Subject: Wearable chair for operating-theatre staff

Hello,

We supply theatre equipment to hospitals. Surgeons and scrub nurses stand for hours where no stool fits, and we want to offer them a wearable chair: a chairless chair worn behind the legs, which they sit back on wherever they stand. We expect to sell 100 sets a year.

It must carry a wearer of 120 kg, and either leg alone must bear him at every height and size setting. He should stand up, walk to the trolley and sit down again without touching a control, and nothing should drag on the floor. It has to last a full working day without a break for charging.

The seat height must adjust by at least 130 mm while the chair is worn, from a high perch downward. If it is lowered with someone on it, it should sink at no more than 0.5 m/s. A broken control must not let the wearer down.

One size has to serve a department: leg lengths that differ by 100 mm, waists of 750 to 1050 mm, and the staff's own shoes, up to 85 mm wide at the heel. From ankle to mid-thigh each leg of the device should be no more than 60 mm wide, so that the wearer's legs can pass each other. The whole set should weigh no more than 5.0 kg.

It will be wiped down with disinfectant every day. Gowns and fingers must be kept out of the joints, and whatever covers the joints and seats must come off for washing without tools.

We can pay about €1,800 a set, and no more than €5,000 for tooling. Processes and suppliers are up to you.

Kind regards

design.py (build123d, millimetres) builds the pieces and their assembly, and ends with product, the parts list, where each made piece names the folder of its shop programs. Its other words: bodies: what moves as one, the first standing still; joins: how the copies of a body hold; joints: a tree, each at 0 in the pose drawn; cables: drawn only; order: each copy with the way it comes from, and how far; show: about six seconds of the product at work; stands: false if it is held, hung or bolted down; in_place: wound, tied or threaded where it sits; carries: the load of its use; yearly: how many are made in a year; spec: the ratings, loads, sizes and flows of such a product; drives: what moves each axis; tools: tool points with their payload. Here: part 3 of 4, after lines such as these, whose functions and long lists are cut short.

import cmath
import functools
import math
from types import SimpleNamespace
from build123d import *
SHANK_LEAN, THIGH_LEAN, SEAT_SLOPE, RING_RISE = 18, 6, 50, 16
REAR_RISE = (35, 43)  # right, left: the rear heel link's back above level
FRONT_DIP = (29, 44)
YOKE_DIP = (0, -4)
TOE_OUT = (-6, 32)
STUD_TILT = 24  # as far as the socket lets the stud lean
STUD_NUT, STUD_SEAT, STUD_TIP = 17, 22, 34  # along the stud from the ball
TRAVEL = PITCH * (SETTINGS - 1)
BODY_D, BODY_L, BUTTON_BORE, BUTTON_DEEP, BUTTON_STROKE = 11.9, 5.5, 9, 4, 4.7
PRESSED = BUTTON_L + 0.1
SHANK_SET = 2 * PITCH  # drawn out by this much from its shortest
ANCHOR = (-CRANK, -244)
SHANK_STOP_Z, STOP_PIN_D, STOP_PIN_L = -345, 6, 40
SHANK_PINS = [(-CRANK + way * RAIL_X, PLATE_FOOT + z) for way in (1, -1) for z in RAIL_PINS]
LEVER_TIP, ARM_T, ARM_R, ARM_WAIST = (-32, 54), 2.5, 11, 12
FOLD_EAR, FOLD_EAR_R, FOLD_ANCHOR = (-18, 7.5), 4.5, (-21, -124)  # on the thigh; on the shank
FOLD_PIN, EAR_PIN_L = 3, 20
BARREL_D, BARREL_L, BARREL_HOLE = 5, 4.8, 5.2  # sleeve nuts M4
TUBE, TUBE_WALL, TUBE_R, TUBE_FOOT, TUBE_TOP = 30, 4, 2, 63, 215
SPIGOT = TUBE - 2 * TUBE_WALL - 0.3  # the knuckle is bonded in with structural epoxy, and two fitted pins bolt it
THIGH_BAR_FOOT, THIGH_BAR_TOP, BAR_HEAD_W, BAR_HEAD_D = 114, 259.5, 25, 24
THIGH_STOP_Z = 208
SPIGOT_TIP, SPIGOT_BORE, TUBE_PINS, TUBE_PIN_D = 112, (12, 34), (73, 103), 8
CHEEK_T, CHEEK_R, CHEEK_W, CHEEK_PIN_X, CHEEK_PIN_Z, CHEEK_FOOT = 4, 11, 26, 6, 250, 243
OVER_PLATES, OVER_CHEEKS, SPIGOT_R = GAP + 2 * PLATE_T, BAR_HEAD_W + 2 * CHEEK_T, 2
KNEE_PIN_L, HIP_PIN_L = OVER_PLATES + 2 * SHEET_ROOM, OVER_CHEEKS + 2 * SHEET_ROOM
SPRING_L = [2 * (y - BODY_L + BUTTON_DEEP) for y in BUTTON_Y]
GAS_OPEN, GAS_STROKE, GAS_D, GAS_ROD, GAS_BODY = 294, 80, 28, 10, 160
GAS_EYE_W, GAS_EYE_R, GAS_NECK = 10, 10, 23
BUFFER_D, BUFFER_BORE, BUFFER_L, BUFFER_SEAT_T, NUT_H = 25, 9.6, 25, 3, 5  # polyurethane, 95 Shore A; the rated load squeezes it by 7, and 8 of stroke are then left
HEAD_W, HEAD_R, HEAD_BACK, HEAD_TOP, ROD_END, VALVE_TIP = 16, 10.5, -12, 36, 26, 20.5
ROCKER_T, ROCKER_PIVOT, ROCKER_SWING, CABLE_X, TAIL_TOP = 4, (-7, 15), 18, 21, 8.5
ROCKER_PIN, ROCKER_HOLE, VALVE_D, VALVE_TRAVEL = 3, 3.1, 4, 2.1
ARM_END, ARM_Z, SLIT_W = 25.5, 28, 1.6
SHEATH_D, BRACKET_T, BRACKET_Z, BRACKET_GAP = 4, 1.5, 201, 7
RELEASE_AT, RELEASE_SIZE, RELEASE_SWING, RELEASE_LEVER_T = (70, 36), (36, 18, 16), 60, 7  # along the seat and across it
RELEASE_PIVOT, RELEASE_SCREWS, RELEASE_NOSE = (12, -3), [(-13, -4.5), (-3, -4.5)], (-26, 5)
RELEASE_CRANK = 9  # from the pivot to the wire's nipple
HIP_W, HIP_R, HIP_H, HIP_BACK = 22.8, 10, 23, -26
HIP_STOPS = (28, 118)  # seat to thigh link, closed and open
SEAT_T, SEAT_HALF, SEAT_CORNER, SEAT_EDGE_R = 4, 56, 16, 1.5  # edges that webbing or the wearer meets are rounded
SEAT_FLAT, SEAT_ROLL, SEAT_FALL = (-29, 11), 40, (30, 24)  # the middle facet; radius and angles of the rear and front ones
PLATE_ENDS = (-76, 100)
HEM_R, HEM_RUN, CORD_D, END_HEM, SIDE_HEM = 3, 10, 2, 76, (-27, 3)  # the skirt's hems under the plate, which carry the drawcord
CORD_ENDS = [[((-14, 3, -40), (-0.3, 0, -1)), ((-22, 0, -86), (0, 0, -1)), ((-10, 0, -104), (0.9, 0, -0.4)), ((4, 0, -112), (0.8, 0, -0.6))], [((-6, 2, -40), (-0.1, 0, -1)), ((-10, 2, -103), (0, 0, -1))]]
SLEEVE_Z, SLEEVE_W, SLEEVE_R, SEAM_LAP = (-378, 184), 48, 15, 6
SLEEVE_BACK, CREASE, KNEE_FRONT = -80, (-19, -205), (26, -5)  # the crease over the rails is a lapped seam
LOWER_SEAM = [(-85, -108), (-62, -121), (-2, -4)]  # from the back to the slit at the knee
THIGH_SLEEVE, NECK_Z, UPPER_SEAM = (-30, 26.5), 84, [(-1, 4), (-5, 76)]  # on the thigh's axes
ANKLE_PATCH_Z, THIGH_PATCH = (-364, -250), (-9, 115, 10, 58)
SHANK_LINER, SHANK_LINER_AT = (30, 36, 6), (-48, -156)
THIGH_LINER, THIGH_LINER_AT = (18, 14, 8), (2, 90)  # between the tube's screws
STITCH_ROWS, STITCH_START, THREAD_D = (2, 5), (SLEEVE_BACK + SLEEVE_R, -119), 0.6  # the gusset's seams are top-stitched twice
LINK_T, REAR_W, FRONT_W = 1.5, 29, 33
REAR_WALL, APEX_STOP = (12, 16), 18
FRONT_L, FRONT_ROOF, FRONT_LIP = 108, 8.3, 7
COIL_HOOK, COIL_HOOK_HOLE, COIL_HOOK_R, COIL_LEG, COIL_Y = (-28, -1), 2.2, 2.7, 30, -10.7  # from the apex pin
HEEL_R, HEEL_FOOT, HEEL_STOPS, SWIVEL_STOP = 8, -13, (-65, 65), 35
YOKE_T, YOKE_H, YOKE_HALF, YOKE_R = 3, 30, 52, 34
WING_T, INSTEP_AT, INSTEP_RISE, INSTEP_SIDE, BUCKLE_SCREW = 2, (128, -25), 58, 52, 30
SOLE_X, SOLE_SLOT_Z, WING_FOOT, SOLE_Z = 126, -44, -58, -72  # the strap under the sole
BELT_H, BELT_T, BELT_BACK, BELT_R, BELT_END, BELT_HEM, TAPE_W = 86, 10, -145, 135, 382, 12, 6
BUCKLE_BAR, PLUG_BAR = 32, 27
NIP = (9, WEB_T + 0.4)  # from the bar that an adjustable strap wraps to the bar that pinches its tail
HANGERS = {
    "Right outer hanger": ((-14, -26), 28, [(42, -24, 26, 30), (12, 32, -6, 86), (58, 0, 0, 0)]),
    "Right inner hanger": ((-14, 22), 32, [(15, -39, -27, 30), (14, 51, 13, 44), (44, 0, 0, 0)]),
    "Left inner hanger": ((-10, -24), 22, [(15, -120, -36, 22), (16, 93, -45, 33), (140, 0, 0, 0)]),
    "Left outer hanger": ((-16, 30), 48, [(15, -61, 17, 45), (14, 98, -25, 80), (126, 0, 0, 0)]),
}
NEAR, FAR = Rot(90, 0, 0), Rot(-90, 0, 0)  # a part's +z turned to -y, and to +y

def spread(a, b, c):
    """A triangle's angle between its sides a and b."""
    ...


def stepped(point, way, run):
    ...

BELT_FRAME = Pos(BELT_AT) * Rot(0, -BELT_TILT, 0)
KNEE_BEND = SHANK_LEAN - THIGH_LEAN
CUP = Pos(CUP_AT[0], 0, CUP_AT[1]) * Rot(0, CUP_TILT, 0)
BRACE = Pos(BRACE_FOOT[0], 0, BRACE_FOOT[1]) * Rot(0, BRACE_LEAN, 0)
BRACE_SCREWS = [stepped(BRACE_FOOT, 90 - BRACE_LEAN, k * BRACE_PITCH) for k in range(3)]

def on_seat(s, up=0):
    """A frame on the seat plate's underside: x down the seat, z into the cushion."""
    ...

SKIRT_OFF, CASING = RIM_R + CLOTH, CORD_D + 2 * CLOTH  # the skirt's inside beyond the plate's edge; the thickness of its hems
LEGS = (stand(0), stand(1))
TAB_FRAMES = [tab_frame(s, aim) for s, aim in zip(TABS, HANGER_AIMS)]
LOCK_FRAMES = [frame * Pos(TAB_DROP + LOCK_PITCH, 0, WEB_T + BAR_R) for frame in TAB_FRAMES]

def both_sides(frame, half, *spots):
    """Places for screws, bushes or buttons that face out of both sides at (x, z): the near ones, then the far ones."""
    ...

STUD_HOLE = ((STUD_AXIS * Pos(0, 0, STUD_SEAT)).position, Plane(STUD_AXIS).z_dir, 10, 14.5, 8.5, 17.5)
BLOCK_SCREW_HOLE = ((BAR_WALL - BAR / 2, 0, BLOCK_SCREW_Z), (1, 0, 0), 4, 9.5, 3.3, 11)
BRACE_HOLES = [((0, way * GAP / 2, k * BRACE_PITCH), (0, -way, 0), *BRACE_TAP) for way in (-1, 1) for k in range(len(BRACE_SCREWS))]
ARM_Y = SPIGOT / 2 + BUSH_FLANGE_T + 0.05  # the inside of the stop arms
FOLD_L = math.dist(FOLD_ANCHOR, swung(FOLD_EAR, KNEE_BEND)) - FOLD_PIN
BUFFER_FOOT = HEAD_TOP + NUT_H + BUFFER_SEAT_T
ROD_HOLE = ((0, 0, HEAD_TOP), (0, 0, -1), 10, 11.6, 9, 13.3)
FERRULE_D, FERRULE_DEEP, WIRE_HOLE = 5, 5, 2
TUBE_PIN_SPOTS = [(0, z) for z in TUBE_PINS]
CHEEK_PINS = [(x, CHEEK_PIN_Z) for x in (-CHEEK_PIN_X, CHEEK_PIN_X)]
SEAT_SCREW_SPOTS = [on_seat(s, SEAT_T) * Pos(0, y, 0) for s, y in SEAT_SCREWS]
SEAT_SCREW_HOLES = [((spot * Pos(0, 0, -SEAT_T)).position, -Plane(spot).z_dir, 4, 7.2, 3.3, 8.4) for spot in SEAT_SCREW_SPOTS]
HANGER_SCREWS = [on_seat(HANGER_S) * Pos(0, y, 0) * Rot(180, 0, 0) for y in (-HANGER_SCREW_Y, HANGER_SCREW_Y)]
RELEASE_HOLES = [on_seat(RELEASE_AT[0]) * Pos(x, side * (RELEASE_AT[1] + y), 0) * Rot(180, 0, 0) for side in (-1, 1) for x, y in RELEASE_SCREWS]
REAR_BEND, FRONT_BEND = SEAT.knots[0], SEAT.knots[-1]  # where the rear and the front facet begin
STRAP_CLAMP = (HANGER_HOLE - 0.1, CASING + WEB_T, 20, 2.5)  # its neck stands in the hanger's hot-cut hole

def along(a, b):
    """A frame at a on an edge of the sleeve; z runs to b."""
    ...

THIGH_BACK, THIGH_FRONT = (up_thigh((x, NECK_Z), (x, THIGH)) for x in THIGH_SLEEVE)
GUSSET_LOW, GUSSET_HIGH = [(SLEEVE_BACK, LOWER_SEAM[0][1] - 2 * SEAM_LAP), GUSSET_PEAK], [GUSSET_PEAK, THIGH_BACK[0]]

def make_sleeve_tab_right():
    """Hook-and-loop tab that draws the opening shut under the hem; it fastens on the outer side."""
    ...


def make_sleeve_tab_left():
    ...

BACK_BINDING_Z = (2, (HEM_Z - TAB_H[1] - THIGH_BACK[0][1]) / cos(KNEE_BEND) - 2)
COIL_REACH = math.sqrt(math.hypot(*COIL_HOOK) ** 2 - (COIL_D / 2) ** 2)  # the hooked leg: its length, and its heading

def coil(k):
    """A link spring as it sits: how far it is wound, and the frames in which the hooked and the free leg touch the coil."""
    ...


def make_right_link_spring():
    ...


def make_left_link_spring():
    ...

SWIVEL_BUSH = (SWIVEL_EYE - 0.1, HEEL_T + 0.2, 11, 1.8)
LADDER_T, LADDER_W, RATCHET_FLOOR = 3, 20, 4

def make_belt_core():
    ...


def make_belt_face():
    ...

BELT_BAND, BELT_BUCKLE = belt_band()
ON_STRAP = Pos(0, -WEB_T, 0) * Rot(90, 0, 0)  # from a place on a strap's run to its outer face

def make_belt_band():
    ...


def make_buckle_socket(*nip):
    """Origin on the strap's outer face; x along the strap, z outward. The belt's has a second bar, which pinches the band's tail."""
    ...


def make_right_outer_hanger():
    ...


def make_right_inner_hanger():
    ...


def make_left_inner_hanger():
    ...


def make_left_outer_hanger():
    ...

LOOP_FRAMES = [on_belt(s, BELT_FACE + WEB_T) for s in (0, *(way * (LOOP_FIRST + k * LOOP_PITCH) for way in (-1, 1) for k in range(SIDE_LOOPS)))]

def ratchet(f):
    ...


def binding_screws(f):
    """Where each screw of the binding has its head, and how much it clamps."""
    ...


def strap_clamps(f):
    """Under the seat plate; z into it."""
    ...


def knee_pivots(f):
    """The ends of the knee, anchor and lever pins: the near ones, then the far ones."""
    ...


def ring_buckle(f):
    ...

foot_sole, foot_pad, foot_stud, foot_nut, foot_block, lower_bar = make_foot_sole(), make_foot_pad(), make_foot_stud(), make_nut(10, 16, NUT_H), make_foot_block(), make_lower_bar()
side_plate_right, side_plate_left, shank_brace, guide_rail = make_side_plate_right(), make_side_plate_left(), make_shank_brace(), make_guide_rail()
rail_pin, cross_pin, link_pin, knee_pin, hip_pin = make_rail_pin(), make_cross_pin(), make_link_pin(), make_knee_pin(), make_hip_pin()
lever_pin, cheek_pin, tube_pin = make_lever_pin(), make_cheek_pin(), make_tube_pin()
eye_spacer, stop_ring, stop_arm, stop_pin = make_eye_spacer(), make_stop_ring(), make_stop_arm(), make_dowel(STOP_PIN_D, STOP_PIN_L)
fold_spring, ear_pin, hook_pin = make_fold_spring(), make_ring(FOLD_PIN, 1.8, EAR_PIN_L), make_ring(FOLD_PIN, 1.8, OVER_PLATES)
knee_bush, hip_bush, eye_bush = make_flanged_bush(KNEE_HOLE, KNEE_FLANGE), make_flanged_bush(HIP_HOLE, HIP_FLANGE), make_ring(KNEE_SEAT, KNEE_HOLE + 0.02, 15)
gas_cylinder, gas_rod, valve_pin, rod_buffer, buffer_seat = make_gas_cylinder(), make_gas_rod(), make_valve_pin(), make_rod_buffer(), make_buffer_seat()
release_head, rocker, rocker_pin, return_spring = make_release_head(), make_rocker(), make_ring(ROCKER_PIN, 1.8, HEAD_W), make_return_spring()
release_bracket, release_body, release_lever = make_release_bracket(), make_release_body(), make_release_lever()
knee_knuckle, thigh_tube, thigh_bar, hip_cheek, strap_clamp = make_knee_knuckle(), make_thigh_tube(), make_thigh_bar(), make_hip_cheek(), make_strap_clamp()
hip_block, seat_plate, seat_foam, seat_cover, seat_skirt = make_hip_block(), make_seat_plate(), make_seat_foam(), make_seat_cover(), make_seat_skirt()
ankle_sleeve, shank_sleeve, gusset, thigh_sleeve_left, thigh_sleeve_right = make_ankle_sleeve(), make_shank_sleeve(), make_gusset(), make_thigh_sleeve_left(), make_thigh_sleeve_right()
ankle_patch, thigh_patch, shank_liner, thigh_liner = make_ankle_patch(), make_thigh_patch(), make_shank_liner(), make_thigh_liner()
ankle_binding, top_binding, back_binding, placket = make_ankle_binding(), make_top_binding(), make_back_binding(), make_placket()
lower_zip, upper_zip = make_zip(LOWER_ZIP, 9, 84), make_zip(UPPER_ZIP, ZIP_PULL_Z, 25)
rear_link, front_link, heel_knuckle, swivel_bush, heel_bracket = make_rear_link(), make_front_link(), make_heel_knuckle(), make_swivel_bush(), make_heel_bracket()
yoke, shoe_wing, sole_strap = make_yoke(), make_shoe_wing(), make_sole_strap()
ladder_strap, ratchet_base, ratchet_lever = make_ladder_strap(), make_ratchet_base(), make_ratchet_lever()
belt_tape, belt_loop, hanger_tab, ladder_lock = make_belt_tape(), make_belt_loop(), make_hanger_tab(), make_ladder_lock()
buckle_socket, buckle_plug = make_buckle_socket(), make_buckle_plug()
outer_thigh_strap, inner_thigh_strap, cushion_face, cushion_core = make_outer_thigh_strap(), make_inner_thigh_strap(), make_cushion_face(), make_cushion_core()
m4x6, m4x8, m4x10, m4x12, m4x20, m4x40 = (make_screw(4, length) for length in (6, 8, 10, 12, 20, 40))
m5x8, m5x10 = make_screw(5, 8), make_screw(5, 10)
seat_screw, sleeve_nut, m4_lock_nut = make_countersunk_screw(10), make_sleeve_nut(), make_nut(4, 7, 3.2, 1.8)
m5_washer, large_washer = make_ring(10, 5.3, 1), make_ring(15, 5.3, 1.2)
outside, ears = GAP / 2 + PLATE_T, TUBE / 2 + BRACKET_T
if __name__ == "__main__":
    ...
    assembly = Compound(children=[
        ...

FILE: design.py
        *[f.shank * Pos(x, 0, z) * NEAR * rail_pin for f in LEGS for x, z in SHANK_PINS],  # Rail pin
        *[place * m4x6 for f in LEGS for place in both_sides(f.shank, outside, *SHANK_PINS)],  # Plate screw
        *[f.shank * BRACE * shank_brace for f in LEGS],  # Shank brace
        *[place * m4x12 for f in LEGS for place in both_sides(f.shank, outside, *BRACE_SCREWS)],  # Brace screw
        *[f.root * NEAR * cross_pin for f in LEGS],  # Cross pin
        *[frame * NEAR * knee_pin for f in LEGS for frame in (f.shank, f.head)],  # Knee pin
        *[f.gas * NEAR * lever_pin for f in LEGS],  # Lever pin
        *[f.thigh * Pos(0, way * (ARM_Y + ARM_T / 2), 0) * stop_arm for f in LEGS for way in (-1, 1)],  # Stop arm
        *[place * stop_ring for f in LEGS for place in both_sides(f.gas, GAS_EYE_W / 2 + 0.05, (0, 0))],  # Stop ring
        *[f.fold * fold_spring for f in LEGS],  # Fold spring
        *[f.thigh * Pos(FOLD_EAR[0], EAR_PIN_L / 2, FOLD_EAR[1]) * NEAR * ear_pin for f in LEGS],  # Ear pin
        *[f.shank * Pos(FOLD_ANCHOR[0], outside, FOLD_ANCHOR[1]) * NEAR * hook_pin for f in LEGS],  # Hook pin
        *[place * large_washer for f in LEGS for place in knee_pivots(f)],  # Knee washer
        *[place * Pos(0, 0, 1.2) * m5x10 for f in LEGS for place in knee_pivots(f)],  # Knee screw
        *[f.seat * NEAR * hip_pin for f in LEGS],  # Hip pin
        *[place * m5_washer for f in LEGS for place in both_sides(f.seat, HIP_PIN_L / 2, (0, 0))],  # Hip washer
        *[place * m5x10 for f in LEGS for place in both_sides(f.seat, HIP_PIN_L / 2 + 1, (0, 0))],  # Hip screw
        *[place * eye_spacer for f in LEGS for place in both_sides(f.head, HEAD_W / 2 + 0.1, (0, 0))],  # Eye spacer
        *[f.gas * gas_cylinder for f in LEGS],  # Gas cylinder
        *[f.head * gas_rod for f in LEGS],  # Gas rod
        *[f.head * Pos(0, 0, VALVE_TIP) * valve_pin for f in LEGS],  # Valve pin
        *[f.head * Pos(0, 0, HEAD_TOP) * foot_nut for f in LEGS],  # Rod nut
        *[f.head * Pos(0, 0, HEAD_TOP + NUT_H) * buffer_seat for f in LEGS],  # Buffer seat
        *[f.head * Pos(0, 0, BUFFER_FOOT) * rod_buffer for f in LEGS],  # Rod buffer
        *[f.head * release_head for f in LEGS],  # Release head
        *[f.head * NEAR * Pos(0, 0, -7.5) * eye_bush for f in LEGS],  # Eye bush
        *[f.head * rocker for f in LEGS],  # Rocker
        *[f.head * Pos(ROCKER_PIVOT[0], HEAD_W / 2, ROCKER_PIVOT[1]) * NEAR * rocker_pin for f in LEGS],  # Rocker pin
        *[f.head * Pos(CABLE_X, 0, TAIL_TOP) * return_spring for f in LEGS],  # Return spring
        *[f.thigh * knee_knuckle for f in LEGS],  # Knee knuckle
        *[place * knee_bush for f in LEGS for place in both_sides(f.thigh, SPIGOT / 2, (0, 0))],  # Knee bush
        *[place * hip_bush for f in LEGS for place in both_sides(f.seat, HIP_W / 2, (0, 0))],  # Hip bush
        *[f.thigh * thigh_tube for f in LEGS],  # Thigh tube
        *[f.thigh * Pos(0, 0, z) * NEAR * tube_pin for f in LEGS for z in TUBE_PINS],  # Tube pin
        *[place * m5x8 for f in LEGS for place in both_sides(f.thigh, TUBE / 2, *TUBE_PIN_SPOTS)],  # Tube screw
        *[f.thigh * release_bracket for f in LEGS],  # Release bracket
        *[f.release * release_body for f in LEGS],  # Release body
        *[f.release * release_lever for f in LEGS],  # Release lever
        *[f.seat * spot * Pos(0, 0, RELEASE_SIZE[2]) * m4x20 for f in LEGS for spot in RELEASE_HOLES[2 * f.k:2 * f.k + 2]],  # Release screw
        *[f.thigh * Pos(0, -ears, THIGH_STOP_Z) * NEAR * m4x40 for f in LEGS],  # Stop bolt
        *[f.thigh * Pos(0, ears, THIGH_STOP_Z) * FAR * m4_lock_nut for f in LEGS],  # Stop nut
        *[f.thigh * thigh_bar for f in LEGS],  # Thigh bar

        *[f.thigh * Pos(0, way * (BAR_HEAD_W + CHEEK_T) / 2, 0) * hip_cheek for f in LEGS for way in (-1, 1)],  # Hip cheek
        *[f.thigh * Pos(x, 0, z) * NEAR * cheek_pin for f in LEGS for x, z in CHEEK_PINS],  # Cheek pin
        *[place * m4x6 for f in LEGS for place in both_sides(f.thigh, OVER_CHEEKS / 2, *CHEEK_PINS)],  # Cheek screw
        *[f.seat * hip_block for f in LEGS],  # Hip block
        *[f.seat * seat_plate for f in LEGS],  # Seat plate
        *[f.seat * spot * seat_screw for f in LEGS for spot in SEAT_SCREW_SPOTS],  # Seat screw
        *[f.seat * seat_foam for f in LEGS],  # Seat foam
        *[f.seat * seat_cover for f in LEGS],  # Seat cover
        *[f.seat * seat_skirt for f in LEGS],  # Seat skirt
        *[place * strap_clamp for f in LEGS for place in strap_clamps(f)],  # Strap clamp
        *[place * Pos(0, 0, -STRAP_CLAMP[1] - STRAP_CLAMP[3]) * Rot(180, 0, 0) * m4x12 for f in LEGS for place in strap_clamps(f)],  # Strap screw
        *[f.ring * outer_thigh_strap for f in LEGS],  # Outer thigh strap
        *[f.ring * inner_thigh_strap for f in LEGS],  # Inner thigh strap
        *[f.ring * cushion_face for f in LEGS],  # Cushion face
        *[f.ring * cushion_core for f in LEGS],  # Cushion core
        *[ring_buckle(f) * buckle_socket for f in LEGS],  # Buckle socket
        *[ring_buckle(f) * buckle_plug for f in LEGS],  # Buckle plug
        BELT_FRAME * BELT_BUCKLE * ON_STRAP * make_buckle_socket((BUCKLE_BAR + NIP[0], NIP[1])),  # Belt socket-1
        BELT_FRAME * BELT_BUCKLE * ON_STRAP * buckle_plug,  # Belt plug-1
        *[f.shank * ankle_sleeve for f in LEGS],  # Ankle sleeve
        *[f.shank * shank_sleeve for f in LEGS],  # Shank sleeve
        *[f.shank * gusset for f in LEGS],  # Gusset
        *[f.shank * thigh_sleeve_left for f in LEGS],  # Thigh sleeve left
        *[f.shank * thigh_sleeve_right for f in LEGS],  # Thigh sleeve right
        *[f.shank * Pos(SLEEVE_BACK, 0, ANKLE_PATCH_Z[0]) * ankle_patch for f in LEGS],  # Ankle patch
        *[place * thigh_patch for f in LEGS for place in both_sides(f.thigh, SLEEVE_W / 2, THIGH_PATCH[:2])],  # Thigh patch
        *[place * shank_liner for f in LEGS for place in both_sides(f.shank, outside, SHANK_LINER_AT)],  # Shank liner
        *[place * thigh_liner for f in LEGS for place in both_sides(f.thigh, TUBE / 2, THIGH_LINER_AT)],  # Thigh liner
        *[f.shank * Pos(SLEEVE_BACK, 0, SLEEVE_Z[0] - 1) * ankle_binding for f in LEGS],  # Ankle binding
        *[f.shank * top_binding for f in LEGS],  # Top binding
        *[f.shank * along(*THIGH_BACK) * Pos(0, 0, sum(BACK_BINDING_Z) / 2) * Rot(flip, 0, 0) * back_binding for f in LEGS for flip in (0, 180)],  # Back binding
        LEGS[0].shank * make_sleeve_tab_right(),  # Sleeve tab right-1
        LEGS[1].shank * make_sleeve_tab_left(),  # Sleeve tab left-1
        *[f.shank * along(*GUSSET_HIGH) * placket for f in LEGS],  # Placket
        *[f.shank * lower_zip for f in LEGS],  # Lower zip
        *[f.shank * upper_zip for f in LEGS],  # Upper zip
        *[f.rear * rear_link for f in LEGS],  # Rear link
        *[f.front * front_link for f in LEGS],  # Front link
        *[f.front * Pos(x, 0, 0) * NEAR * link_pin for f in LEGS for x in (0, FRONT_L)],  # Link pin
        *[place * m4x8 for f in LEGS for place in (*both_sides(f.root, REAR_W / 2, (0, 0)), *both_sides(f.front, FRONT_W / 2, (0, 0), (FRONT_L, 0)))],  # Link screw
        LEGS[0].apex * make_right_link_spring(),  # Right link spring-1
        LEGS[1].apex * make_left_link_spring(),  # Left link spring-1
        *[f.heel * heel_knuckle for f in LEGS],  # Heel knuckle
        *[f.heel * Pos(0, 0, HEEL_FOOT) * swivel_bush for f in LEGS],  # Swivel bush
        *[f.heel * Pos(0, 0, HEEL_FOOT - SWIVEL_BUSH[1] - SWIVEL_BUSH[3]) * Rot(180, 0, 0) * m4x10 for f in LEGS],  # Swivel screw
        *[f.yoke * heel_bracket for f in LEGS],  # Heel bracket
        *[f.yoke * CUP * yoke for f in LEGS],  # Yoke
        *[f.yoke * Pos(0, way * (YOKE_HALF - WING_T / 2), 0) * shoe_wing for f in LEGS for way in (-1, 1)],  # Shoe wing
        *[place * m4x6 for f in LEGS for place, _ in binding_screws(f)],  # Binding screw
        *[place * Pos(0, 0, -grip) * sleeve_nut for f in LEGS for place, grip in binding_screws(f)],  # Binding nut
        *[f.yoke * Pos(SOLE_X, 0, 0) * sole_strap for f in LEGS],  # Sole strap
        *[f.instep * ladder_strap for f in LEGS],  # Ladder strap
        *[ratchet(f) * ratchet_base for f in LEGS],  # Ratchet base
        *[ratchet(f) * ratchet_lever for f in LEGS],  # Ratchet lever
        *[ratchet(f) * Pos(0, 0, -WING_T) * Rot(180, 0, 0) * m4x6 for f in LEGS],  # Ratchet screw
        BELT_FRAME * make_belt_core(),  # Belt core-1
        BELT_FRAME * make_belt_face(),  # Belt face-1
        BELT_FRAME * make_belt_band(),  # Belt band-1
        *[BELT_FRAME * Pos(0, 0, way * (BELT_H - TAPE_W) / 2) * belt_tape for way in (-1, 1)],  # Belt tape
        *[frame * belt_loop for frame in LOOP_FRAMES],  # Belt loop
        *[frame * hanger_tab for frame in TAB_FRAMES],  # Hanger tab
        *[frame * ladder_lock for frame in LOCK_FRAMES],  # Ladder lock
        LOCK_FRAMES[0] * make_right_outer_hanger(),  # Right outer hanger-1
        LOCK_FRAMES[1] * make_right_inner_hanger(),  # Right inner hanger-1
        LOCK_FRAMES[2] * make_left_inner_hanger(),  # Left inner hanger-1
        LOCK_FRAMES[3] * make_left_outer_hanger(),  # Left outer hanger-1
    ])


def made(name, material, finish, **more):
    return {name: {"folder": name.lower().replace(" ", "_"), "material": material, "finish": finish, **more}}


def bought(name, what, **more):
    return {name: {"bought": what, **more}}


def thread(male, d, pitch, start, end):
    return {"male": male, "d": d, "pitch": pitch, "from": list(start), "to": list(end)}


def tapped(mouth, way, d, deep, *_, pitch=None):
    return thread(False, d, pitch or {4: 0.7, 5: 0.8, 10: 1.5}[d], Vector(mouth), Vector(mouth) + Vector(way) * deep)


ALU, STEEL, PIN_STEEL, BRIGHT = "aluminium 6061-T6", "stainless steel 304", "alloy steel 42CrMo4", "aluminium"
GREEN, BLACK, THREAD = "#62c246 fabric", "#17181a fabric", "#2f6a25 fabric"
SWIVEL_FOOT = f"swivel foot 50 mm with anti-slip rubber sole and M10 ball stud, tilts {STUD_TILT} degrees"
GAS_SPRING = f"locking gas spring 10/28, rigid, bushed eye, {GAS_STROKE} mm stroke, 60 N, locks 10 kN, valve open at 1 mm, oil-damped inward to 0.1 m/s at 5 kN"
RELEASE = "release lever for a Bowden cable, without a latch, 9 mm pull, with adjuster"
BUCKLE, BELT_CLASP, RATCHET = "side-release buckle 50 mm", "side-release buckle 50 mm, adjustable at both ends", "ratchet buckle with 20 mm ladder strap"

# Every screw without a lock nut is set with medium thread locker
PIECES = {
    **bought("Foot sole", SWIVEL_FOOT, finish="black rubber", material="rubber NBR", grams=5),
    **bought("Foot pad", SWIVEL_FOOT, finish="#2a2a2c plastic", material="PA6-GF30", grams=24),
    **bought("Foot stud", SWIVEL_FOOT, finish="zinc steel", material="steel", grams=33, threads=[thread(True, 10, 1.5, (0, 0, 16), (0, 0, STUD_TIP))]),
    **bought("Foot nut", "ISO4035 M10", finish="stainless steel"),
    **made("Foot block", ALU, BRIGHT, threads=[tapped(*STUD_HOLE), tapped(*BLOCK_SCREW_HOLE)]),
    **made("Lower bar", ALU, BRIGHT),
    **bought("Block screw", "ISO7380 M4x10", finish="stainless steel"),
    **made("Button cage", ALU, BRIGHT),
    **made("Shank spring", STEEL, "stainless steel", flexible=True),
    **made("Thigh spring", STEEL, "stainless steel", flexible=True),
    **made("Button", "stainless steel 303", "stainless steel"),
    **bought("Stop pin", f"ISO2338 {STOP_PIN_D}x{STOP_PIN_L}", finish="stainless steel"),
    **made("Side plate right", ALU, BRIGHT),
    **made("Side plate left", ALU, BRIGHT),
    **made("Guide rail", "acetal (POM)", "white plastic"),
    **made("Rail pin", PIN_STEEL, "nickel"),
    **bought("Plate screw", "ISO7380 M4x6", finish="stainless steel"),
    **made("Shank brace", ALU, BRIGHT, threads=[tapped(*hole) for hole in BRACE_HOLES]),
    **bought("Brace screw", "ISO7380 M4x12", finish="stainless steel"),
    **made("Cross pin", "brass C360", "brass"),
    **made("Stop ring", "stainless steel 303", "stainless steel"),
    **made("Knee pin", PIN_STEEL, "nickel"),
    **made("Lever pin", PIN_STEEL, "nickel"),
    **made("Stop arm", ALU, BRIGHT),
    **made("Fold spring", STEEL, "stainless steel", flexible=True),
    **bought("Ear pin", f"spring pin ISO 8752 {FOLD_PIN} x {EAR_PIN_L}", finish="stainless steel", material="stainless spring steel 301", grams=0.7),
    **bought("Hook pin", f"spring pin ISO 8752 {FOLD_PIN} x {OVER_PLATES}", finish="stainless steel", material="stainless spring steel 301", grams=1.2),
    **bought("Knee washer", "large washer ISO 7093 M5", finish="stainless steel", material=STEEL, grams=1.5),
    **bought("Knee screw", "ISO7380 M5x10", finish="stainless steel"),
    **made("Hip pin", "stainless steel 303", "stainless steel"),
    **bought("Hip washer", "ISO7089 M5", finish="stainless steel"),
    **bought("Hip screw", "ISO7380 M5x10", finish="stainless steel"),
    **made("Eye spacer", "acetal (POM)", "white plastic"),
    **bought("Gas cylinder", GAS_SPRING, finish="black paint", material="steel", grams=286),
    **bought("Gas rod", GAS_SPRING, finish="chrome", material="steel", grams=95, threads=[thread(True, 10, 1, (0, 0, ROD_END), (0, 0, ROD_END + 17))]),
    **bought("Valve pin", GAS_SPRING, finish="brass", material="steel", grams=2),
    **bought("Rod nut", "ISO4035 M10x1", finish="stainless steel"),
    **made("Buffer seat", ALU, BRIGHT),
    **made("Rod buffer", "TPU", "black rubber"),
    **made("Release head", ALU, BRIGHT, threads=[tapped(*ROD_HOLE, pitch=1)]),
    **bought("Eye bush", "steel-backed PTFE bush 12 x 14 x 15", finish="zinc steel", material="steel", grams=4.5),
    **made("Rocker", STEEL, "stainless steel"),
    **bought("Rocker pin", "spring pin ISO 8752 3 x 16", finish="stainless steel", material="stainless spring steel 301", grams=0.5),
    **made("Return spring", STEEL, "stainless steel", flexible=True),
    **made("Knee knuckle", "aluminium 7075-T6", BRIGHT),
    **bought("Knee bush", "flanged polymer bush 12 x 14 x 10", finish="dark grey plastic", material="PA6-GF30", grams=0.9),
    **bought("Hip bush", "flanged polymer bush 8 x 10 x 10", finish="dark grey plastic", material="PA6-GF30", grams=0.6),
    **made("Thigh tube", ALU, BRIGHT),
    **made("Tube pin", PIN_STEEL, "nickel"),
    **bought("Tube screw", "ISO7380 M5x8", finish="stainless steel"),
    **made("Release bracket", STEEL, "stainless steel"),
    **bought("Release body", RELEASE, finish="black plastic", material="PA6-GF30", grams=12),
    **bought("Release lever", RELEASE, finish="black plastic", material="PA6-GF30", grams=4),
    **bought("Release screw", "ISO7380 M4x20", finish="stainless steel"),
    **bought("Stop bolt", "ISO7380 M4x40", finish="stainless steel"),
    **bought("Stop nut", "ISO10511 M4", finish="stainless steel"),
    **made("Thigh bar", "aluminium 7075-T6", BRIGHT),
    **made("Hip cheek", ALU, BRIGHT),
    **made("Cheek pin", PIN_STEEL, "nickel"),
    **bought("Cheek screw", "ISO7380 M4x6", finish="stainless steel"),
    **made("Hip block", ALU, "#1c1c1e anodised", threads=[tapped(*hole) for hole in SEAT_SCREW_HOLES]),
    **made("Seat plate", ALU, BRIGHT),
    **bought("Seat screw", "ISO10642 M4x10", finish="stainless steel"),
    **made("Seat foam", "foam", "grey foam"),
    **made("Seat cover", "fabric", GREEN),
    **made("Seat skirt", "fabric", GREEN),
    **made("Strap clamp", ALU, BRIGHT),
    **bought("Strap screw", "ISO7380 M4x12", finish="stainless steel"),
    **made("Outer thigh strap", "fabric", BLACK),
    **made("Inner thigh strap", "fabric", BLACK),
    **made("Cushion face", "fabric", GREEN),
    **made("Cushion core", "foam", BLACK),
    **bought("Buckle socket", BUCKLE, finish="black plastic", material="acetal (POM)", grams=18),
    **bought("Buckle plug", BUCKLE, finish="black plastic", material="acetal (POM)", grams=14),
    **made("Ankle sleeve", "fabric", GREEN),
    **made("Shank sleeve", "fabric", GREEN),
    **made("Gusset", "fabric", GREEN),
    **made("Thigh sleeve left", "fabric", GREEN),
    **made("Thigh sleeve right", "fabric", GREEN),
    **made("Ankle patch", "fabric", GREEN),
    **made("Thigh patch", "fabric", GREEN),
    **made("Shank liner", "foam", "grey foam"),
    **made("Thigh liner", "foam", "grey foam"),
    **made("Ankle binding", "fabric", BLACK),
    **made("Top binding", "fabric", BLACK),
    **made("Back binding", "fabric", BLACK),
    **made("Sleeve tab right", "fabric", "#2c2d30 fabric"),
    **made("Sleeve tab left", "fabric", "#2c2d30 fabric"),
    **made("Placket", "fabric", BLACK),
    **bought("Lower zip", "coil zip No. 5, 360 mm", finish=BLACK, material="fabric", grams=7),
    **bought("Upper zip", "coil zip No. 5, 170 mm", finish=BLACK, material="fabric", grams=4),
    **made("Rear link", STEEL, "stainless steel"),
    **made("Front link", STEEL, "stainless steel"),
    **made("Link pin", "brass C360", "brass"),
    **bought("Link screw", "ISO7380 M4x8", finish="stainless steel"),
    **made("Right link spring", "stainless spring steel 301", "stainless steel"),
    **made("Left link spring", "stainless spring steel 301", "stainless steel"),
    **made("Heel knuckle", ALU, BRIGHT),
    **made("Swivel bush", "brass C360", "brass"),
    **bought("Swivel screw", "ISO7380 M4x10", finish="stainless steel"),
    **made("Heel bracket", STEEL, "stainless steel"),
    **made("Yoke", "PP", "black plastic"),
    **made("Shoe wing", "PP", "black plastic"),
    **bought("Binding screw", "ISO7380 M4x6", finish="stainless steel"),
    **bought("Binding nut", "sleeve nut M4 with flat slotted head", finish="stainless steel", material=STEEL, grams=1, threads=[thread(False, 4, 0.7, (0, 0, BARREL_L), (0, 0, -2))]),
    **made("Sole strap", "fabric", BLACK),
    **bought("Ladder strap", RATCHET, finish="black plastic", material="TPU", grams=15),
    **bought("Ratchet base", RATCHET, finish="black plastic", material="PA6-GF30", grams=12, threads=[thread(False, 4, 0.7, (0, 0, 0), (0, 0, RATCHET_FLOOR))]),
    **bought("Ratchet lever", RATCHET, finish="aluminium", material="aluminium", grams=12),
    **bought("Ratchet screw", "ISO7380 M4x6", finish="stainless steel"),
    **bought("Belt socket", BELT_CLASP, finish="black plastic", material="acetal (POM)", grams=20),
    **bought("Belt plug", BELT_CLASP, finish="black plastic", material="acetal (POM)", grams=14),
    **made("Belt core", "foam", BLACK),
    **made("Belt face", "fabric", GREEN),
    **made("Belt band", "fabric", BLACK),
    **made("Belt tape", "fabric", BLACK),
    **made("Belt loop", "fabric", BLACK),
    **made("Hanger tab", "fabric", BLACK),
    **bought("Ladder lock", "ladder lock 25 mm", finish="black plastic", material="acetal (POM)", grams=4),
    **{name: piece for hanger in HANGERS for name, piece in made(hanger, "fabric", BLACK).items()},
}

def leg(f):
    """One leg's bodies, joins, joints and order of assembly."""
    def own(piece, count=1):
        return [f"{piece}-{f.k * count + n + 1}" for n in range(count)]

    def one(piece):
        return own(piece)[0]

    def name(what):
        return f"{f.side} {what}"

    def at(frame, x=0, y=0, z=0):
        return [round(v, 4) for v in (frame * Pos(x, y, z)).position]

    def way(frame, x, y, z):
        return [round(v, 6) for v in (frame * Pos(x, y, z)).position - frame.position]

    def put(copies, direction=None, travel=40, **more):
        return {"put": [copies] if isinstance(copies, str) else list(copies), **({"from": direction, "travel": travel} if direction else {}), **more}

    def laid(copies, how="wound"):
        return put(copies, in_place=how)

    def group(what, steps, direction=None, travel=40, **more):
        return [{"group": name(what), "steps": steps}, put("@" + name(what), direction, travel, **more)]

    def joint(what, kind, on, moves, point, axis, span, **more):
        return {"name": name(what), "type": kind, "on": on, "moves": moves, "at": point, "axis": axis, "range": [round(v, 1) for v in span], **more}

    def chained(backward, what, kind, parent, child, point, axis, span, **more):
        return joint(what, kind, child, parent, point, [-v for v in axis], span, **more) if backward else joint(what, kind, parent, child, point, axis, span, **more)

    in_leg, in_links = functools.partial(chained, f.k), functools.partial(chained, not f.k)
    near, far = [0, -1, 0], [0, 1, 0]
    buttons, springs, plates, rails = own("Button", 4), [one("Shank spring"), one("Thigh spring")], [one("Side plate right"), one("Side plate left")], own("Guide rail", 2)
    rail_pins, plate_screws, brace_screws, cheek_pins, knee_pins = own("Rail pin", 6), own("Plate screw", 12), own("Brace screw", 6), own("Cheek pin", 2), own("Knee pin", 2)
    washers, knee_screws, spacers, rings, arms = own("Knee washer", 6), own("Knee screw", 6), own("Eye spacer", 2), own("Stop ring", 2), own("Stop arm", 2)
    tube_pins, tube_screws = own("Tube pin", 2), own("Tube screw", 4)
    hip_washers, hip_screws, bushes = own("Hip washer", 2), own("Hip screw", 2), own("Knee bush", 2) + own("Hip bush", 2)
    cheeks, cheek_screws, link_pins, link_screws = own("Hip cheek", 2), own("Cheek screw", 4), own("Link pin", 2), own("Link screw", 6)
    shoe_wings, screws, nuts, coil_spring = own("Shoe wing", 2), own("Binding screw", 7), own("Binding nut", 7), f"{f.side.title()} link spring-1"
    low_liners, top_liners, patches, edgings = own("Shank liner", 2), own("Thigh liner", 2), own("Thigh patch", 2), own("Back binding", 2)
    low_sleeves, folding = [one("Ankle sleeve"), one("Shank sleeve")], [one("Gusset"), one("Placket")]
    top_sleeves, covers = [one("Thigh sleeve right"), one("Thigh sleeve left")], [one("Seat cover"), one("Seat skirt")]
    low_trim, top_trim = [one("Ankle binding"), one("Ankle patch"), one("Lower zip")], [one("Top binding"), f"Sleeve tab {f.side}-1", one("Upper zip")]
    hangers = [f"{hanger}-1" for hanger in list(HANGERS)[2 * f.k:2 * f.k + 2]]
    tabs, locks = own("Hanger tab", 2), own("Ladder lock", 2)
    straps, buckle = [one("Outer thigh strap"), one("Inner thigh strap")], [one("Buckle socket"), one("Buckle plug")]
    ratchets = [one("Ratchet base"), one("Ratchet lever"), one("Ladder strap")]

    bodies = {
        name("foot"): [one("Foot pad"), one("Foot sole")],
        name("lower bar"): [*map(one, ("Foot stud", "Foot nut", "Foot block", "Lower bar", "Block screw", "Button cage")), springs[0]],
        name("shank"): [*plates, *rails, one("Stop pin"), *rail_pins, *plate_screws, one("Shank brace"), *brace_screws, one("Hook pin"), one("Fold spring"), *knee_pins, *washers[:2], *washers[3:5], *knee_screws[:2], *knee_screws[3:5], *spacers, *low_liners, *low_sleeves, *folding, *low_trim],
        name("gas cylinder"): [one("Gas cylinder")],
        name("gas rod"): [*map(one, ("Gas rod", "Rod nut", "Buffer seat", "Rod buffer", "Release head", "Eye bush", "Rocker pin", "Return spring"))],
        name("valve"): [one("Valve pin")],
        name("rocker"): [one("Rocker")],
        name("stop arms"): [*arms, one("Lever pin"), *rings, *washers[2::3], *knee_screws[2::3]],
        name("thigh"): [*map(one, ("Knee knuckle", "Ear pin", "Thigh tube", "Release bracket", "Stop bolt", "Stop nut")), *bushes[:2], *tube_pins, *tube_screws, *top_liners, *top_sleeves, *patches, *edgings, *top_trim],
        name("release lever"): [one("Release lever")],
        name("thigh bar"): [*map(one, ("Thigh bar", "Hip pin")), springs[1], *cheeks, *cheek_pins, *cheek_screws, *hip_washers, *hip_screws],
        **{name(f"button {n + 1}"): [copy] for n, copy in enumerate(buttons)},
        name("rear link"): [one("Rear link"), one("Cross pin"), *link_screws[:2], coil_spring],
        name("front link"): [one("Front link"), *link_pins, *link_screws[2:]],
        name("heel knuckle"): [*map(one, ("Heel knuckle", "Swivel bush", "Swivel screw"))],
        name("binding"): [*map(one, ("Heel bracket", "Yoke", "Sole strap", "Ratchet screw")), *shoe_wings, *screws, *nuts, *ratchets],
    }
    seat = [*map(one, ("Hip block", "Seat plate", "Seat foam", "Cushion face", "Cushion core", "Release body")), *bushes[2:], *own("Seat screw", 4), *own("Release screw", 2), *covers, *own("Strap clamp", 2), *own("Strap screw", 2), *straps, *buckle, *hangers, *tabs, *locks]

    joins = [
        *([bush, host, "press"] for bush, host in zip(bushes, [one("Knee knuckle")] * 2 + [one("Hip block")] * 2)),
        [one("Foot sole"), one("Foot pad"), "glue"], [one("Eye bush"), one("Release head"), "press"], [one("Rocker pin"), one("Release head"), "press"],
        [one("Rod buffer"), one("Gas rod"), "press"], [one("Knee knuckle"), one("Thigh tube"), "glue"],
        [one("Ear pin"), one("Knee knuckle"), "press"], *([one("Hook pin"), plate, "press"] for plate in plates),
        # The liners are glued into the sleeve, and hold on the links by hook-and-loop tape so that it zips off
        *([liner, host, "glue"] for n, liner in enumerate(low_liners) for host in (plates[n], low_sleeves[1])),
        *([liner, host, "glue"] for n, liner in enumerate(top_liners) for host in (one("Thigh tube"), top_sleeves[n])),
        [*low_sleeves, "sew"], *([low_sleeves[0], trim, "sew"] for trim in low_trim), [low_sleeves[1], low_trim[2], "sew"],
        *([top_sleeves[n], trim, "sew"] for n in (0, 1) for trim in (patches[n], edgings[n], *top_trim)),
        [*folding, "sew"], *([folding[0], edge, "sew"] for edge in (low_sleeves[1], *top_sleeves)), *([folding[1], edge, "sew"] for edge in top_sleeves),
        # The foam is bonded to its plate; the cover is tied on by its drawcord, and comes off for washing and for the seat screws
        [one("Seat foam"), one("Seat plate"), "glue"], [*covers, "sew"],
        [one("Cushion face"), one("Cushion core"), "glue"], [one("Cushion face"), straps[0], "sew"],
        *([tab, layer, "sew"] for tab in tabs for layer in ("Belt tape-1", "Belt band-1")),
        # Hangers and inner thigh strap have no join at their adjusters: threaded round two bars, they pinch their own tails
        # These ends are looped round a bar or through a slot, and sewn to themselves
        *([strap, one("Seat plate"), "tie"] for strap in straps), [straps[0], buckle[0], "sew"], *([tab, lock, "sew"] for tab, lock in zip(tabs, locks)), *([one("Sole strap"), wing, "sew"] for wing in shoe_wings),
    ]

    bar_up, thigh_up, rod_up = way(f.bar, 0, 0, 1), way(f.thigh, 0, 0, 1), way(f.gas, 0, 0, 1)
    bar_down, thigh_down, rod_down = ([-v for v in up] for up in (bar_up, thigh_up, rod_up))
    seat_angle = 90 - SEAT_SLOPE + THIGH_LEAN
    link_angle, heel_angle = REAR_RISE[f.k] + FRONT_DIP[f.k], FRONT_DIP[f.k] - YOKE_DIP[f.k]
    free = {"holds_by": "load"}  # it swings freely, and the wearer's leg sets it
    locked = {"holds_by": [one("Gas rod"), one("Gas cylinder")]}
    climbing = [
        in_leg("shank length", "slide", name("lower bar"), name("shank"), at(f.buttons[0]), bar_up, (-SHANK_SET, TRAVEL - SHANK_SET), after={name("button 1"): PRESSED, name("button 2"): PRESSED}, holds_by=[buttons[0], plates[0]]),
        in_leg("knee", "hinge", name("shank"), name("thigh"), at(f.shank), near, KNEE_RANGE, after={name("seat height"): HEIGHT_RANGE[1]}, holds_by=[one("Knee knuckle"), rings[0]]),
        in_leg("thigh length", "slide", name("thigh"), name("thigh bar"), at(f.buttons[1]), thigh_up, (0, TRAVEL), after={name("button 3"): PRESSED, name("button 4"): PRESSED}, holds_by=[buttons[2], one("Thigh tube")]),
        in_leg("seat pivot", "hinge", name("thigh bar"), "harness", at(f.seat), near, [a - seat_angle for a in HIP_STOPS], **free),
    ]
    links = [
        in_links("link root", "hinge", name("lower bar"), name("rear link"), at(f.root), near, [a - REAR_RISE[f.k] for a in ROOT_STOPS], **free),
        in_links("link apex", "hinge", name("rear link"), name("front link"), at(f.front), far, [a - link_angle for a in APEX_STOPS], **free),
        in_links("heel pitch", "hinge", name("front link"), name("heel knuckle"), at(f.heel), near, [a - heel_angle for a in HEEL_STOPS], **free),
        in_links("heel swivel", "hinge", name("heel knuckle"), name("binding"), at(f.heel), way(f.heel, 0, 0, 1), (-SWIVEL_STOP - TOE_OUT[f.k], SWIVEL_STOP - TOE_OUT[f.k]), **free),
    ]
    joints = [
        *(climbing[::-1] + links if f.k else links[::-1] + climbing),
        {**joint("ankle", "ball", name("lower bar"), name("foot"), at(f.stud), [0, 0, -1], ()), "range": ANKLE_RANGE, **free},
        joint("seat height", "hinge", name("shank"), name("stop arms"), at(f.shank), near, HEIGHT_RANGE, after={name("knee"): KNEE_RANGE[0]}, **locked),
        *(joint(f"button {n + 1}", "slide", name(("lower bar", "thigh bar")[n // 2]), name(f"button {n + 1}"), at(f.buttons[n // 2]), (far, near)[n % 2], (0, BUTTON_STROKE)) for n in range(4)),
        # The eye has no stops of its own: the stop arms swing it by a few degrees
        {"name": name("gas spring eye"), "type": "hinge", "on": name("shank"), "moves": name("gas rod"), "at": at(f.head), "axis": far},
        joint("gas spring", "slide", name("gas rod"), name("gas cylinder"), at(f.gas), rod_up, (GAS_SHUT - f.gas_length, GAS_OPEN - f.gas_length), **locked),
        joint("release lever", "hinge", "harness", name("release lever"), at(f.release, *RELEASE_PIVOT), way(f.release, 0, 0, -1), (0, RELEASE_SWING), holds_by="hand"),
        joint("rocker", "hinge", name("gas rod"), name("rocker"), at(f.head, ROCKER_PIVOT[0], 0, ROCKER_PIVOT[1]), near, (0, ROCKER_SWING)),
        joint("valve", "slide", name("gas rod"), name("valve"), at(f.head, 0, 0, VALVE_TIP), rod_up, (0, VALVE_TRAVEL)),
    ]

    def button_set(n):
        return [put(springs[n], near), put(buttons[2 * n], near), put(buttons[2 * n + 1], far)]

    def pin_ends(discs, bolts):
        """Washers and screws on both ends of pins; the near ones are listed first."""
        half = len(discs) // 2
        return [put(discs[:half], near), put(bolts[:half], near), put(discs[half:], far), put(bolts[half:], far)]

    head = [put(one("Release head")), put(one("Eye bush"), near), put(one("Rocker"), way(f.head, 1, 0, 0)), put(one("Rocker pin"), near), put(one("Return spring"), way(f.head, 1, 0, 0), 20)]
    gas_spring = [
        put([one("Gas cylinder"), one("Gas rod"), one("Valve pin")]), *(put(one(piece), rod_down, 50) for piece in ("Rod buffer", "Buffer seat", "Rod nut")), *group("release head", head, rod_down),
        put(one("Lever pin"), near, 50), put(rings[0], near), put(rings[1], far), put(arms[0], near), put(arms[1], far), *pin_ends(washers[2::3], knee_screws[2::3]),
    ]
    knuckle = [put(one("Knee knuckle")), put(bushes[0], near), put(bushes[1], far), put(one("Fold spring"), way(f.fold, 0, 0, -1)), put(one("Ear pin"), near)]
    thigh = [
        put(one("Thigh bar")), *button_set(1), put(one("Thigh tube"), thigh_down, 140, aside={buttons[2]: [0, PRESSED, 0], buttons[3]: [0, -PRESSED, 0]}),
        put(one("Release bracket"), way(f.thigh, -1, 0, 0)), put(one("Stop bolt"), near, 50), put(one("Stop nut"), far),
        put(cheek_pins, near), put(cheeks[0], near), put(cheeks[1], far), put(cheek_screws[:2], near), put(cheek_screws[2:], far),
        # The pins go in while the epoxy is wet, and the screws are tightened once it has cured
        *group("knuckle", knuckle, thigh_down, 70), put(tube_pins, near), put(tube_screws[:2], near), put(tube_screws[2:], far),
        *group("sitting stop", gas_spring, way(f.thigh, -1, 0, 0), 70),
    ]
    foot = [put([one("Foot pad"), one("Foot sole"), one("Foot stud")]), put(one("Foot nut"), way(f.stud, 0, 0, 1))]
    cup, heel_down = f.yoke * CUP, way(f.heel, 0, 0, -1)
    heel = [
        put(one("Yoke")), put(one("Heel bracket"), way(cup, -1, 0, 0)), put(nuts[4:6], way(cup, 1, 0, 0), 20), put(screws[4:6], way(cup, -1, 0, 0)),
        put(one("Heel knuckle"), way(f.heel, 0, 0, 1)), put(one("Swivel bush"), heel_down), put(one("Swivel screw"), heel_down),
        *(step for n, y in enumerate((-1, 1)) for step in (put(shoe_wings[n], way(f.yoke, 0, -y, 0), 20), put(screws[2 * n:2 * n + 2], way(f.yoke, 0, y, 0)), put(nuts[2 * n:2 * n + 2], way(f.yoke, 0, -y, 0), 20))),
        laid(one("Sole strap"), "threaded"), put(ratchets[:2], way(f.yoke, 0, f.out, 0)), put(one("Ratchet screw"), way(f.yoke, 0, -f.out, 0), 20),
        laid(ratchets[2], "threaded"), put(screws[6], way(f.yoke, 0, -f.out, 0)), put(nuts[6], way(f.yoke, 0, f.out, 0), 20),
    ]
    seat_up, under_wing = way(f.seat, 0, 0, 1), way(f.release, 0, 0, -f.out)
    seat_steps = [
        put(one("Hip block")), put(bushes[2], near), put(bushes[3], far), put(one("Seat plate"), seat_up),
        *(put(own("Seat screw", 4)[n:n + 2], way(f.seat * SEAT_SCREW_SPOTS[n], 0, 0, 1)) for n in (0, 2)),
        put([one("Release body"), one("Release lever")], under_wing), put(own("Release screw", 2), under_wing),
    ]
    cushion_steps = [put(one("Seat foam"), seat_up), put(covers[0], seat_up), laid(covers[1], "tied")]  # cover and skirt are sewn inside out first, and pulled on as one
    steps = [
        put(one("Lower bar")), put(one("Button cage"), near), *button_set(0), put(one("Foot block"), bar_down), put(one("Block screw"), way(f.bar, -1, 0, 0)),
        *group("swivel foot", foot, way(f.stud, 0, 0, -1)),
        put(one("Stop pin"), way(f.bar, 1, 0, 0)), put(rails[0], way(f.bar, 1, 0, 0)), put(rails[1], way(f.bar, -1, 0, 0)),
        put(rail_pins, near), put(plates[1], far), put(plate_screws[6:], far), put(one("Shank brace"), near), put(brace_screws[3:], far),
        # Knee and anchor pin stand in the left plate; spacers, thigh link and right plate are stacked on them, and only then screwed down
        put(knee_pins, near, 50), put(washers[3:5], far), put(knee_screws[3:5], far),
        put(spacers[1], near), *group("thigh link", thigh, near, 60), put(spacers[0], near), put(plates[0], near),
        put(washers[:2], near), put(knee_screws[:2], near), put(plate_screws[:6], near), put(brace_screws[:3], near), put(one("Hook pin"), near),
        *group("seat", seat_steps, thigh_up), put(one("Hip pin"), near), *pin_ends(hip_washers, hip_screws),
        put(one("Rear link"), way(f.bar, 1, 0, 0)), put(one("Cross pin"), near), put(link_screws[0], near), put(link_screws[1], far),
        put(coil_spring, path=[[0, LINK_T + 0.2, 0], way(f.apex, 0, 0, 50)]),
        put(one("Front link"), way(f.front, 0, 0, 1)), put(link_pins[0], near), put(link_screws[2], near), put(link_screws[4], far),
        *group("shoe binding", heel, way(f.front, 1, 0, 0)), put(link_pins[1], near), put(link_screws[3], near), put(link_screws[5], far),
        put([low_liners[0], top_liners[0]], near), put([low_liners[1], top_liners[1]], far),
        # The sleeve is sewn flat on the bench with its liners and trim, wrapped round the leg in one piece and zipped
        *map(laid, (low_sleeves[0], folding[0], low_sleeves[1])),
        *(put(cloth[n], side) for cloth in (top_sleeves, patches, edgings) for n, side in enumerate((near, far))),
        *map(laid, (folding[1], *low_trim[:2], *top_trim[:2])), put([low_trim[2], top_trim[2]], way(f.shank, 1, 0, 0)),
        *cushion_steps, put(buckle, way(ring_buckle(f), 0, 0, 1)), *(laid(strap, "threaded") for strap in straps), put(one("Cushion face"), way(ring_buckle(f), 0, 0, -1), 30), put(one("Cushion core"), way(ring_buckle(f), 0, 0, -1), 30),
    ]
    hang = [step for n in (0, 1) for step in (laid(hangers[n], "threaded"), *(put(own(piece, 2)[n], way(f.seat * HANGER_SCREWS[n], 0, 0, 1), 15) for piece in ("Strap clamp", "Strap screw")))]

    def under_plate(s, y, *heading):
        frame = f.seat * on_seat(s, -CASING / 2)
        return ["harness", at(frame, 0, -f.out * y), way(frame, heading[0], -f.out * heading[1], 0)]

    # The drawcord runs once round in the skirt's hems; its ends hang from the inner front corner, knotted together
    inset, corner = HEM_RUN + HEM_R - SKIRT_OFF, SEAT_HALF - SEAT_CORNER
    rear, front, flanks = PLATE_ENDS[0] + inset, PLATE_ENDS[1] - inset, (PLATE_ENDS[0] + SEAT_CORNER, REAR_BEND, *SEAT_FLAT, FRONT_BEND, PLATE_ENDS[1] - SEAT_CORNER)
    round_seat = [
        *(under_plate(front, y, 0, -1) for y in (corner, -corner)), *(under_plate(s, inset - SEAT_HALF, -1, 0) for s in flanks[::-1]),
        *(under_plate(rear, y, 0, 1) for y in (-corner, corner)), *(under_plate(s, SEAT_HALF - inset, 1, 0) for s in flanks),
    ]
    knot = Pos(under_plate(front, SEAT_HALF - inset, 1, 0)[1])
    ends = [[["harness", at(knot, x, -f.out * y, z), [sign * v for v in heading]] for (x, y, z), heading in run] for run, sign in zip(CORD_ENDS, (-1, 1))]
    sheath = [
        ["harness", at(f.release, *RELEASE_NOSE), way(f.release, -1, 0, 0)],
        *([name(link) if link != "seat" else "harness", at(getattr(f, link), x, f.out * y, z), way(getattr(f, link), u, f.out * v, w)] for link, (x, y, z), (u, v, w) in SHEATH_RUN),
        [name("gas rod"), at(f.head, CABLE_X, 0, HEAD_TOP - FERRULE_DEEP), rod_down],
    ]
    _, hooked, free_leg = coil(f.k)
    return SimpleNamespace(
        bodies=bodies, seat=seat, joins=joins, joints=joints, steps=steps, hang=hang, tabs=tabs, locks=locks,
        loops=[{"between": [name("gas cylinder"), name("stop arms")], "at": at(f.gas), "axis": far}],
        stops=[
            {"joint": name("knee"), "at": KNEE_RANGE[0], "between": [one("Knee knuckle"), one("Shank brace")]},
            {"joint": name("seat height"), "at": round(knee_angle(BUFFER_FOOT + BUFFER_L + GAS_BODY), 1), "between": [one("Gas cylinder"), one("Rod buffer")]},  # the rest of the range squeezes the buffer
        ],
        couples=[{"follows": name("rocker"), "drive": name("release lever"), "ratio": ROCKER_SWING / RELEASE_SWING, "cable": True}],
        followers=[{"joint": name("valve"), "between": [one("Valve pin"), one("Rocker")], "toward": -1}],
        springs=[
            *({"copy": springs[n], "from": [name(f"button {2 * n + 1}"), at(f.buttons[n], 0, -SPRING_L[n] / 2)], "to": [name(f"button {2 * n + 2}"), at(f.buttons[n], 0, SPRING_L[n] / 2)]} for n in (0, 1)),
            {"copy": one("Return spring"), "from": [name("rocker"), at(f.head, CABLE_X, 0, TAIL_TOP)], "to": [name("gas rod"), at(f.head, CABLE_X, 0, ARM_Z)]},
            {"copy": one("Fold spring"), "from": [name("shank"), at(f.fold)], "to": [name("thigh"), at(f.fold, 0, 0, FOLD_L)]},
            {"copy": coil_spring, "from": [name("rear link"), at(f.apex * hooked, -COIL_REACH, -REAR_W / 2 - COIL_Y + 0.5)], "to": [name("front link"), at(f.apex * free_leg, COIL_LEG)]},
        ],
        slings=[[copy, name("shank"), name("thigh")] for copy in folding],
        bends=[[folding[0], copy] for copy in (one("Gas cylinder"), *arms)],  # the slack cloth behind the knee gives way to them
        cables=[
            {"d": SHEATH_D, "finish": "black plastic", "through": sheath},
            {"d": 1.2, "finish": "stainless steel", "through": [[name("release lever"), at(f.release, *stepped(RELEASE_PIVOT, 90 + RELEASE_SWING / 2, RELEASE_CRANK)), way(f.release, -1, 0, 0)], *sheath, [name("rocker"), at(f.head, CABLE_X, 0, TAIL_TOP), rod_down]]},
            {"d": CORD_D, "finish": BLACK, "through": [*ends[0][::-1], *round_seat, *ends[1]]},
            *(
                {"d": THREAD_D, "finish": THREAD, "through": [[name(link), at(frame * along(a, b), row, y, run), way(frame * along(a, b), 0, 0, 1)] for run in (2, math.dist(a, b) - 2)]}
                for link, frame, a, b in (("shank", f.shank, STITCH_START, LOWER_SEAM[1]), ("shank", f.shank, *LOWER_SEAM[1:]), ("thigh", f.thigh, *UPPER_SEAM))
                for row in STITCH_ROWS for y in (-SLEEVE_W / 2, SLEEVE_W / 2)
            ),
        ],
    )


def knee_angle(length):
    sides = math.hypot(*LEVER_TIP), math.hypot(*ANCHOR)
    return spread(*sides, LEGS[0].gas_length) - spread(*sides, length)


def reach(start, joint, end, new_start, new_end):
    """How far each of two hinged links turns when their outer ends move; points are x + z j."""
    first, second, span = joint - start, end - joint, new_end - new_start
    fold = math.radians(spread(abs(first), abs(span), abs(second)))
    new_first = cmath.rect(abs(first), cmath.phase(span) + math.copysign(fold, cmath.phase(first / (end - start))))
    return cmath.phase(new_first / first), cmath.phase((span - new_first) / second)


def spots(f):
    return [complex(frame.position.X, frame.position.Z) for frame in (f.stud, f.shank, f.seat, f.root, f.front, f.heel)]


def hanging(f, hip, heel, knee):
    """How far a foot moves once it is off the floor: the fold spring keeps the knee bent, and the link spring holds the links open."""
    ball, pivot, top, root, apex, end = spots(f)
    ball_in, root_in = (pivot + (point - pivot) * cmath.rect(1, -math.radians(knee)) for point in (ball, root))
    span = apex - root + (end - apex) * cmath.rect(1, math.radians(REAR_RISE[f.k] + FRONT_DIP[f.k] - APEX_STOP - 0.3))
    swing, _ = reach(top, root_in, root_in + span, hip, end + heel)
    return hip + (ball_in - top) * cmath.rect(1, swing) - ball


def posture(seconds, hip=0, pitch=0, step=0, toe=0, swivel=0, folded=None, levers=False):
    """The wearer moves his hips and tips the seats back, and may step with his left heel, and tip and turn that toe. His legs stand on the floor,
    or hang with their knees folded. While he pulls the levers, each stop follows its knee."""
    move, pivot = {"left heel swivel": swivel}, spots(LEGS[0])[2]
    for f in LEGS:
        ball, knee, top, root, apex, end = spots(f)
        seat, heel = pivot - BEHIND[0] + hip + (top - pivot) * cmath.rect(1, math.radians(pitch)), BEHIND[f.k] - BEHIND[0] + f.k * step
        foot = ball + (-BEHIND[0] if folded is None else hanging(f, seat, heel, folded - KNEE_BEND))
        shank, thigh = reach(ball, knee, top, foot, seat)
        rear, front = reach(root, apex, end, foot + (root - ball) * cmath.rect(1, shank), end + heel)
        turns = {
            "ankle.tilt": -shank, "knee": thigh - shank, "seat pivot": math.radians(pitch) - thigh, **({"seat height": thigh - shank} if levers else {}),
            "link root": rear - shank, "link apex": rear - front, "heel pitch": f.k * math.radians(toe) - front,
        }
        move.update({f"{f.side} {what}": round(math.degrees(turn), 1) for what, turn in turns.items()})
    return {"move": move, "seconds": seconds}


def by_hand(seconds, value, *joints):
    return {"move": {f"{f.side} {what}": value for f in LEGS for what in joints}, "seconds": seconds}
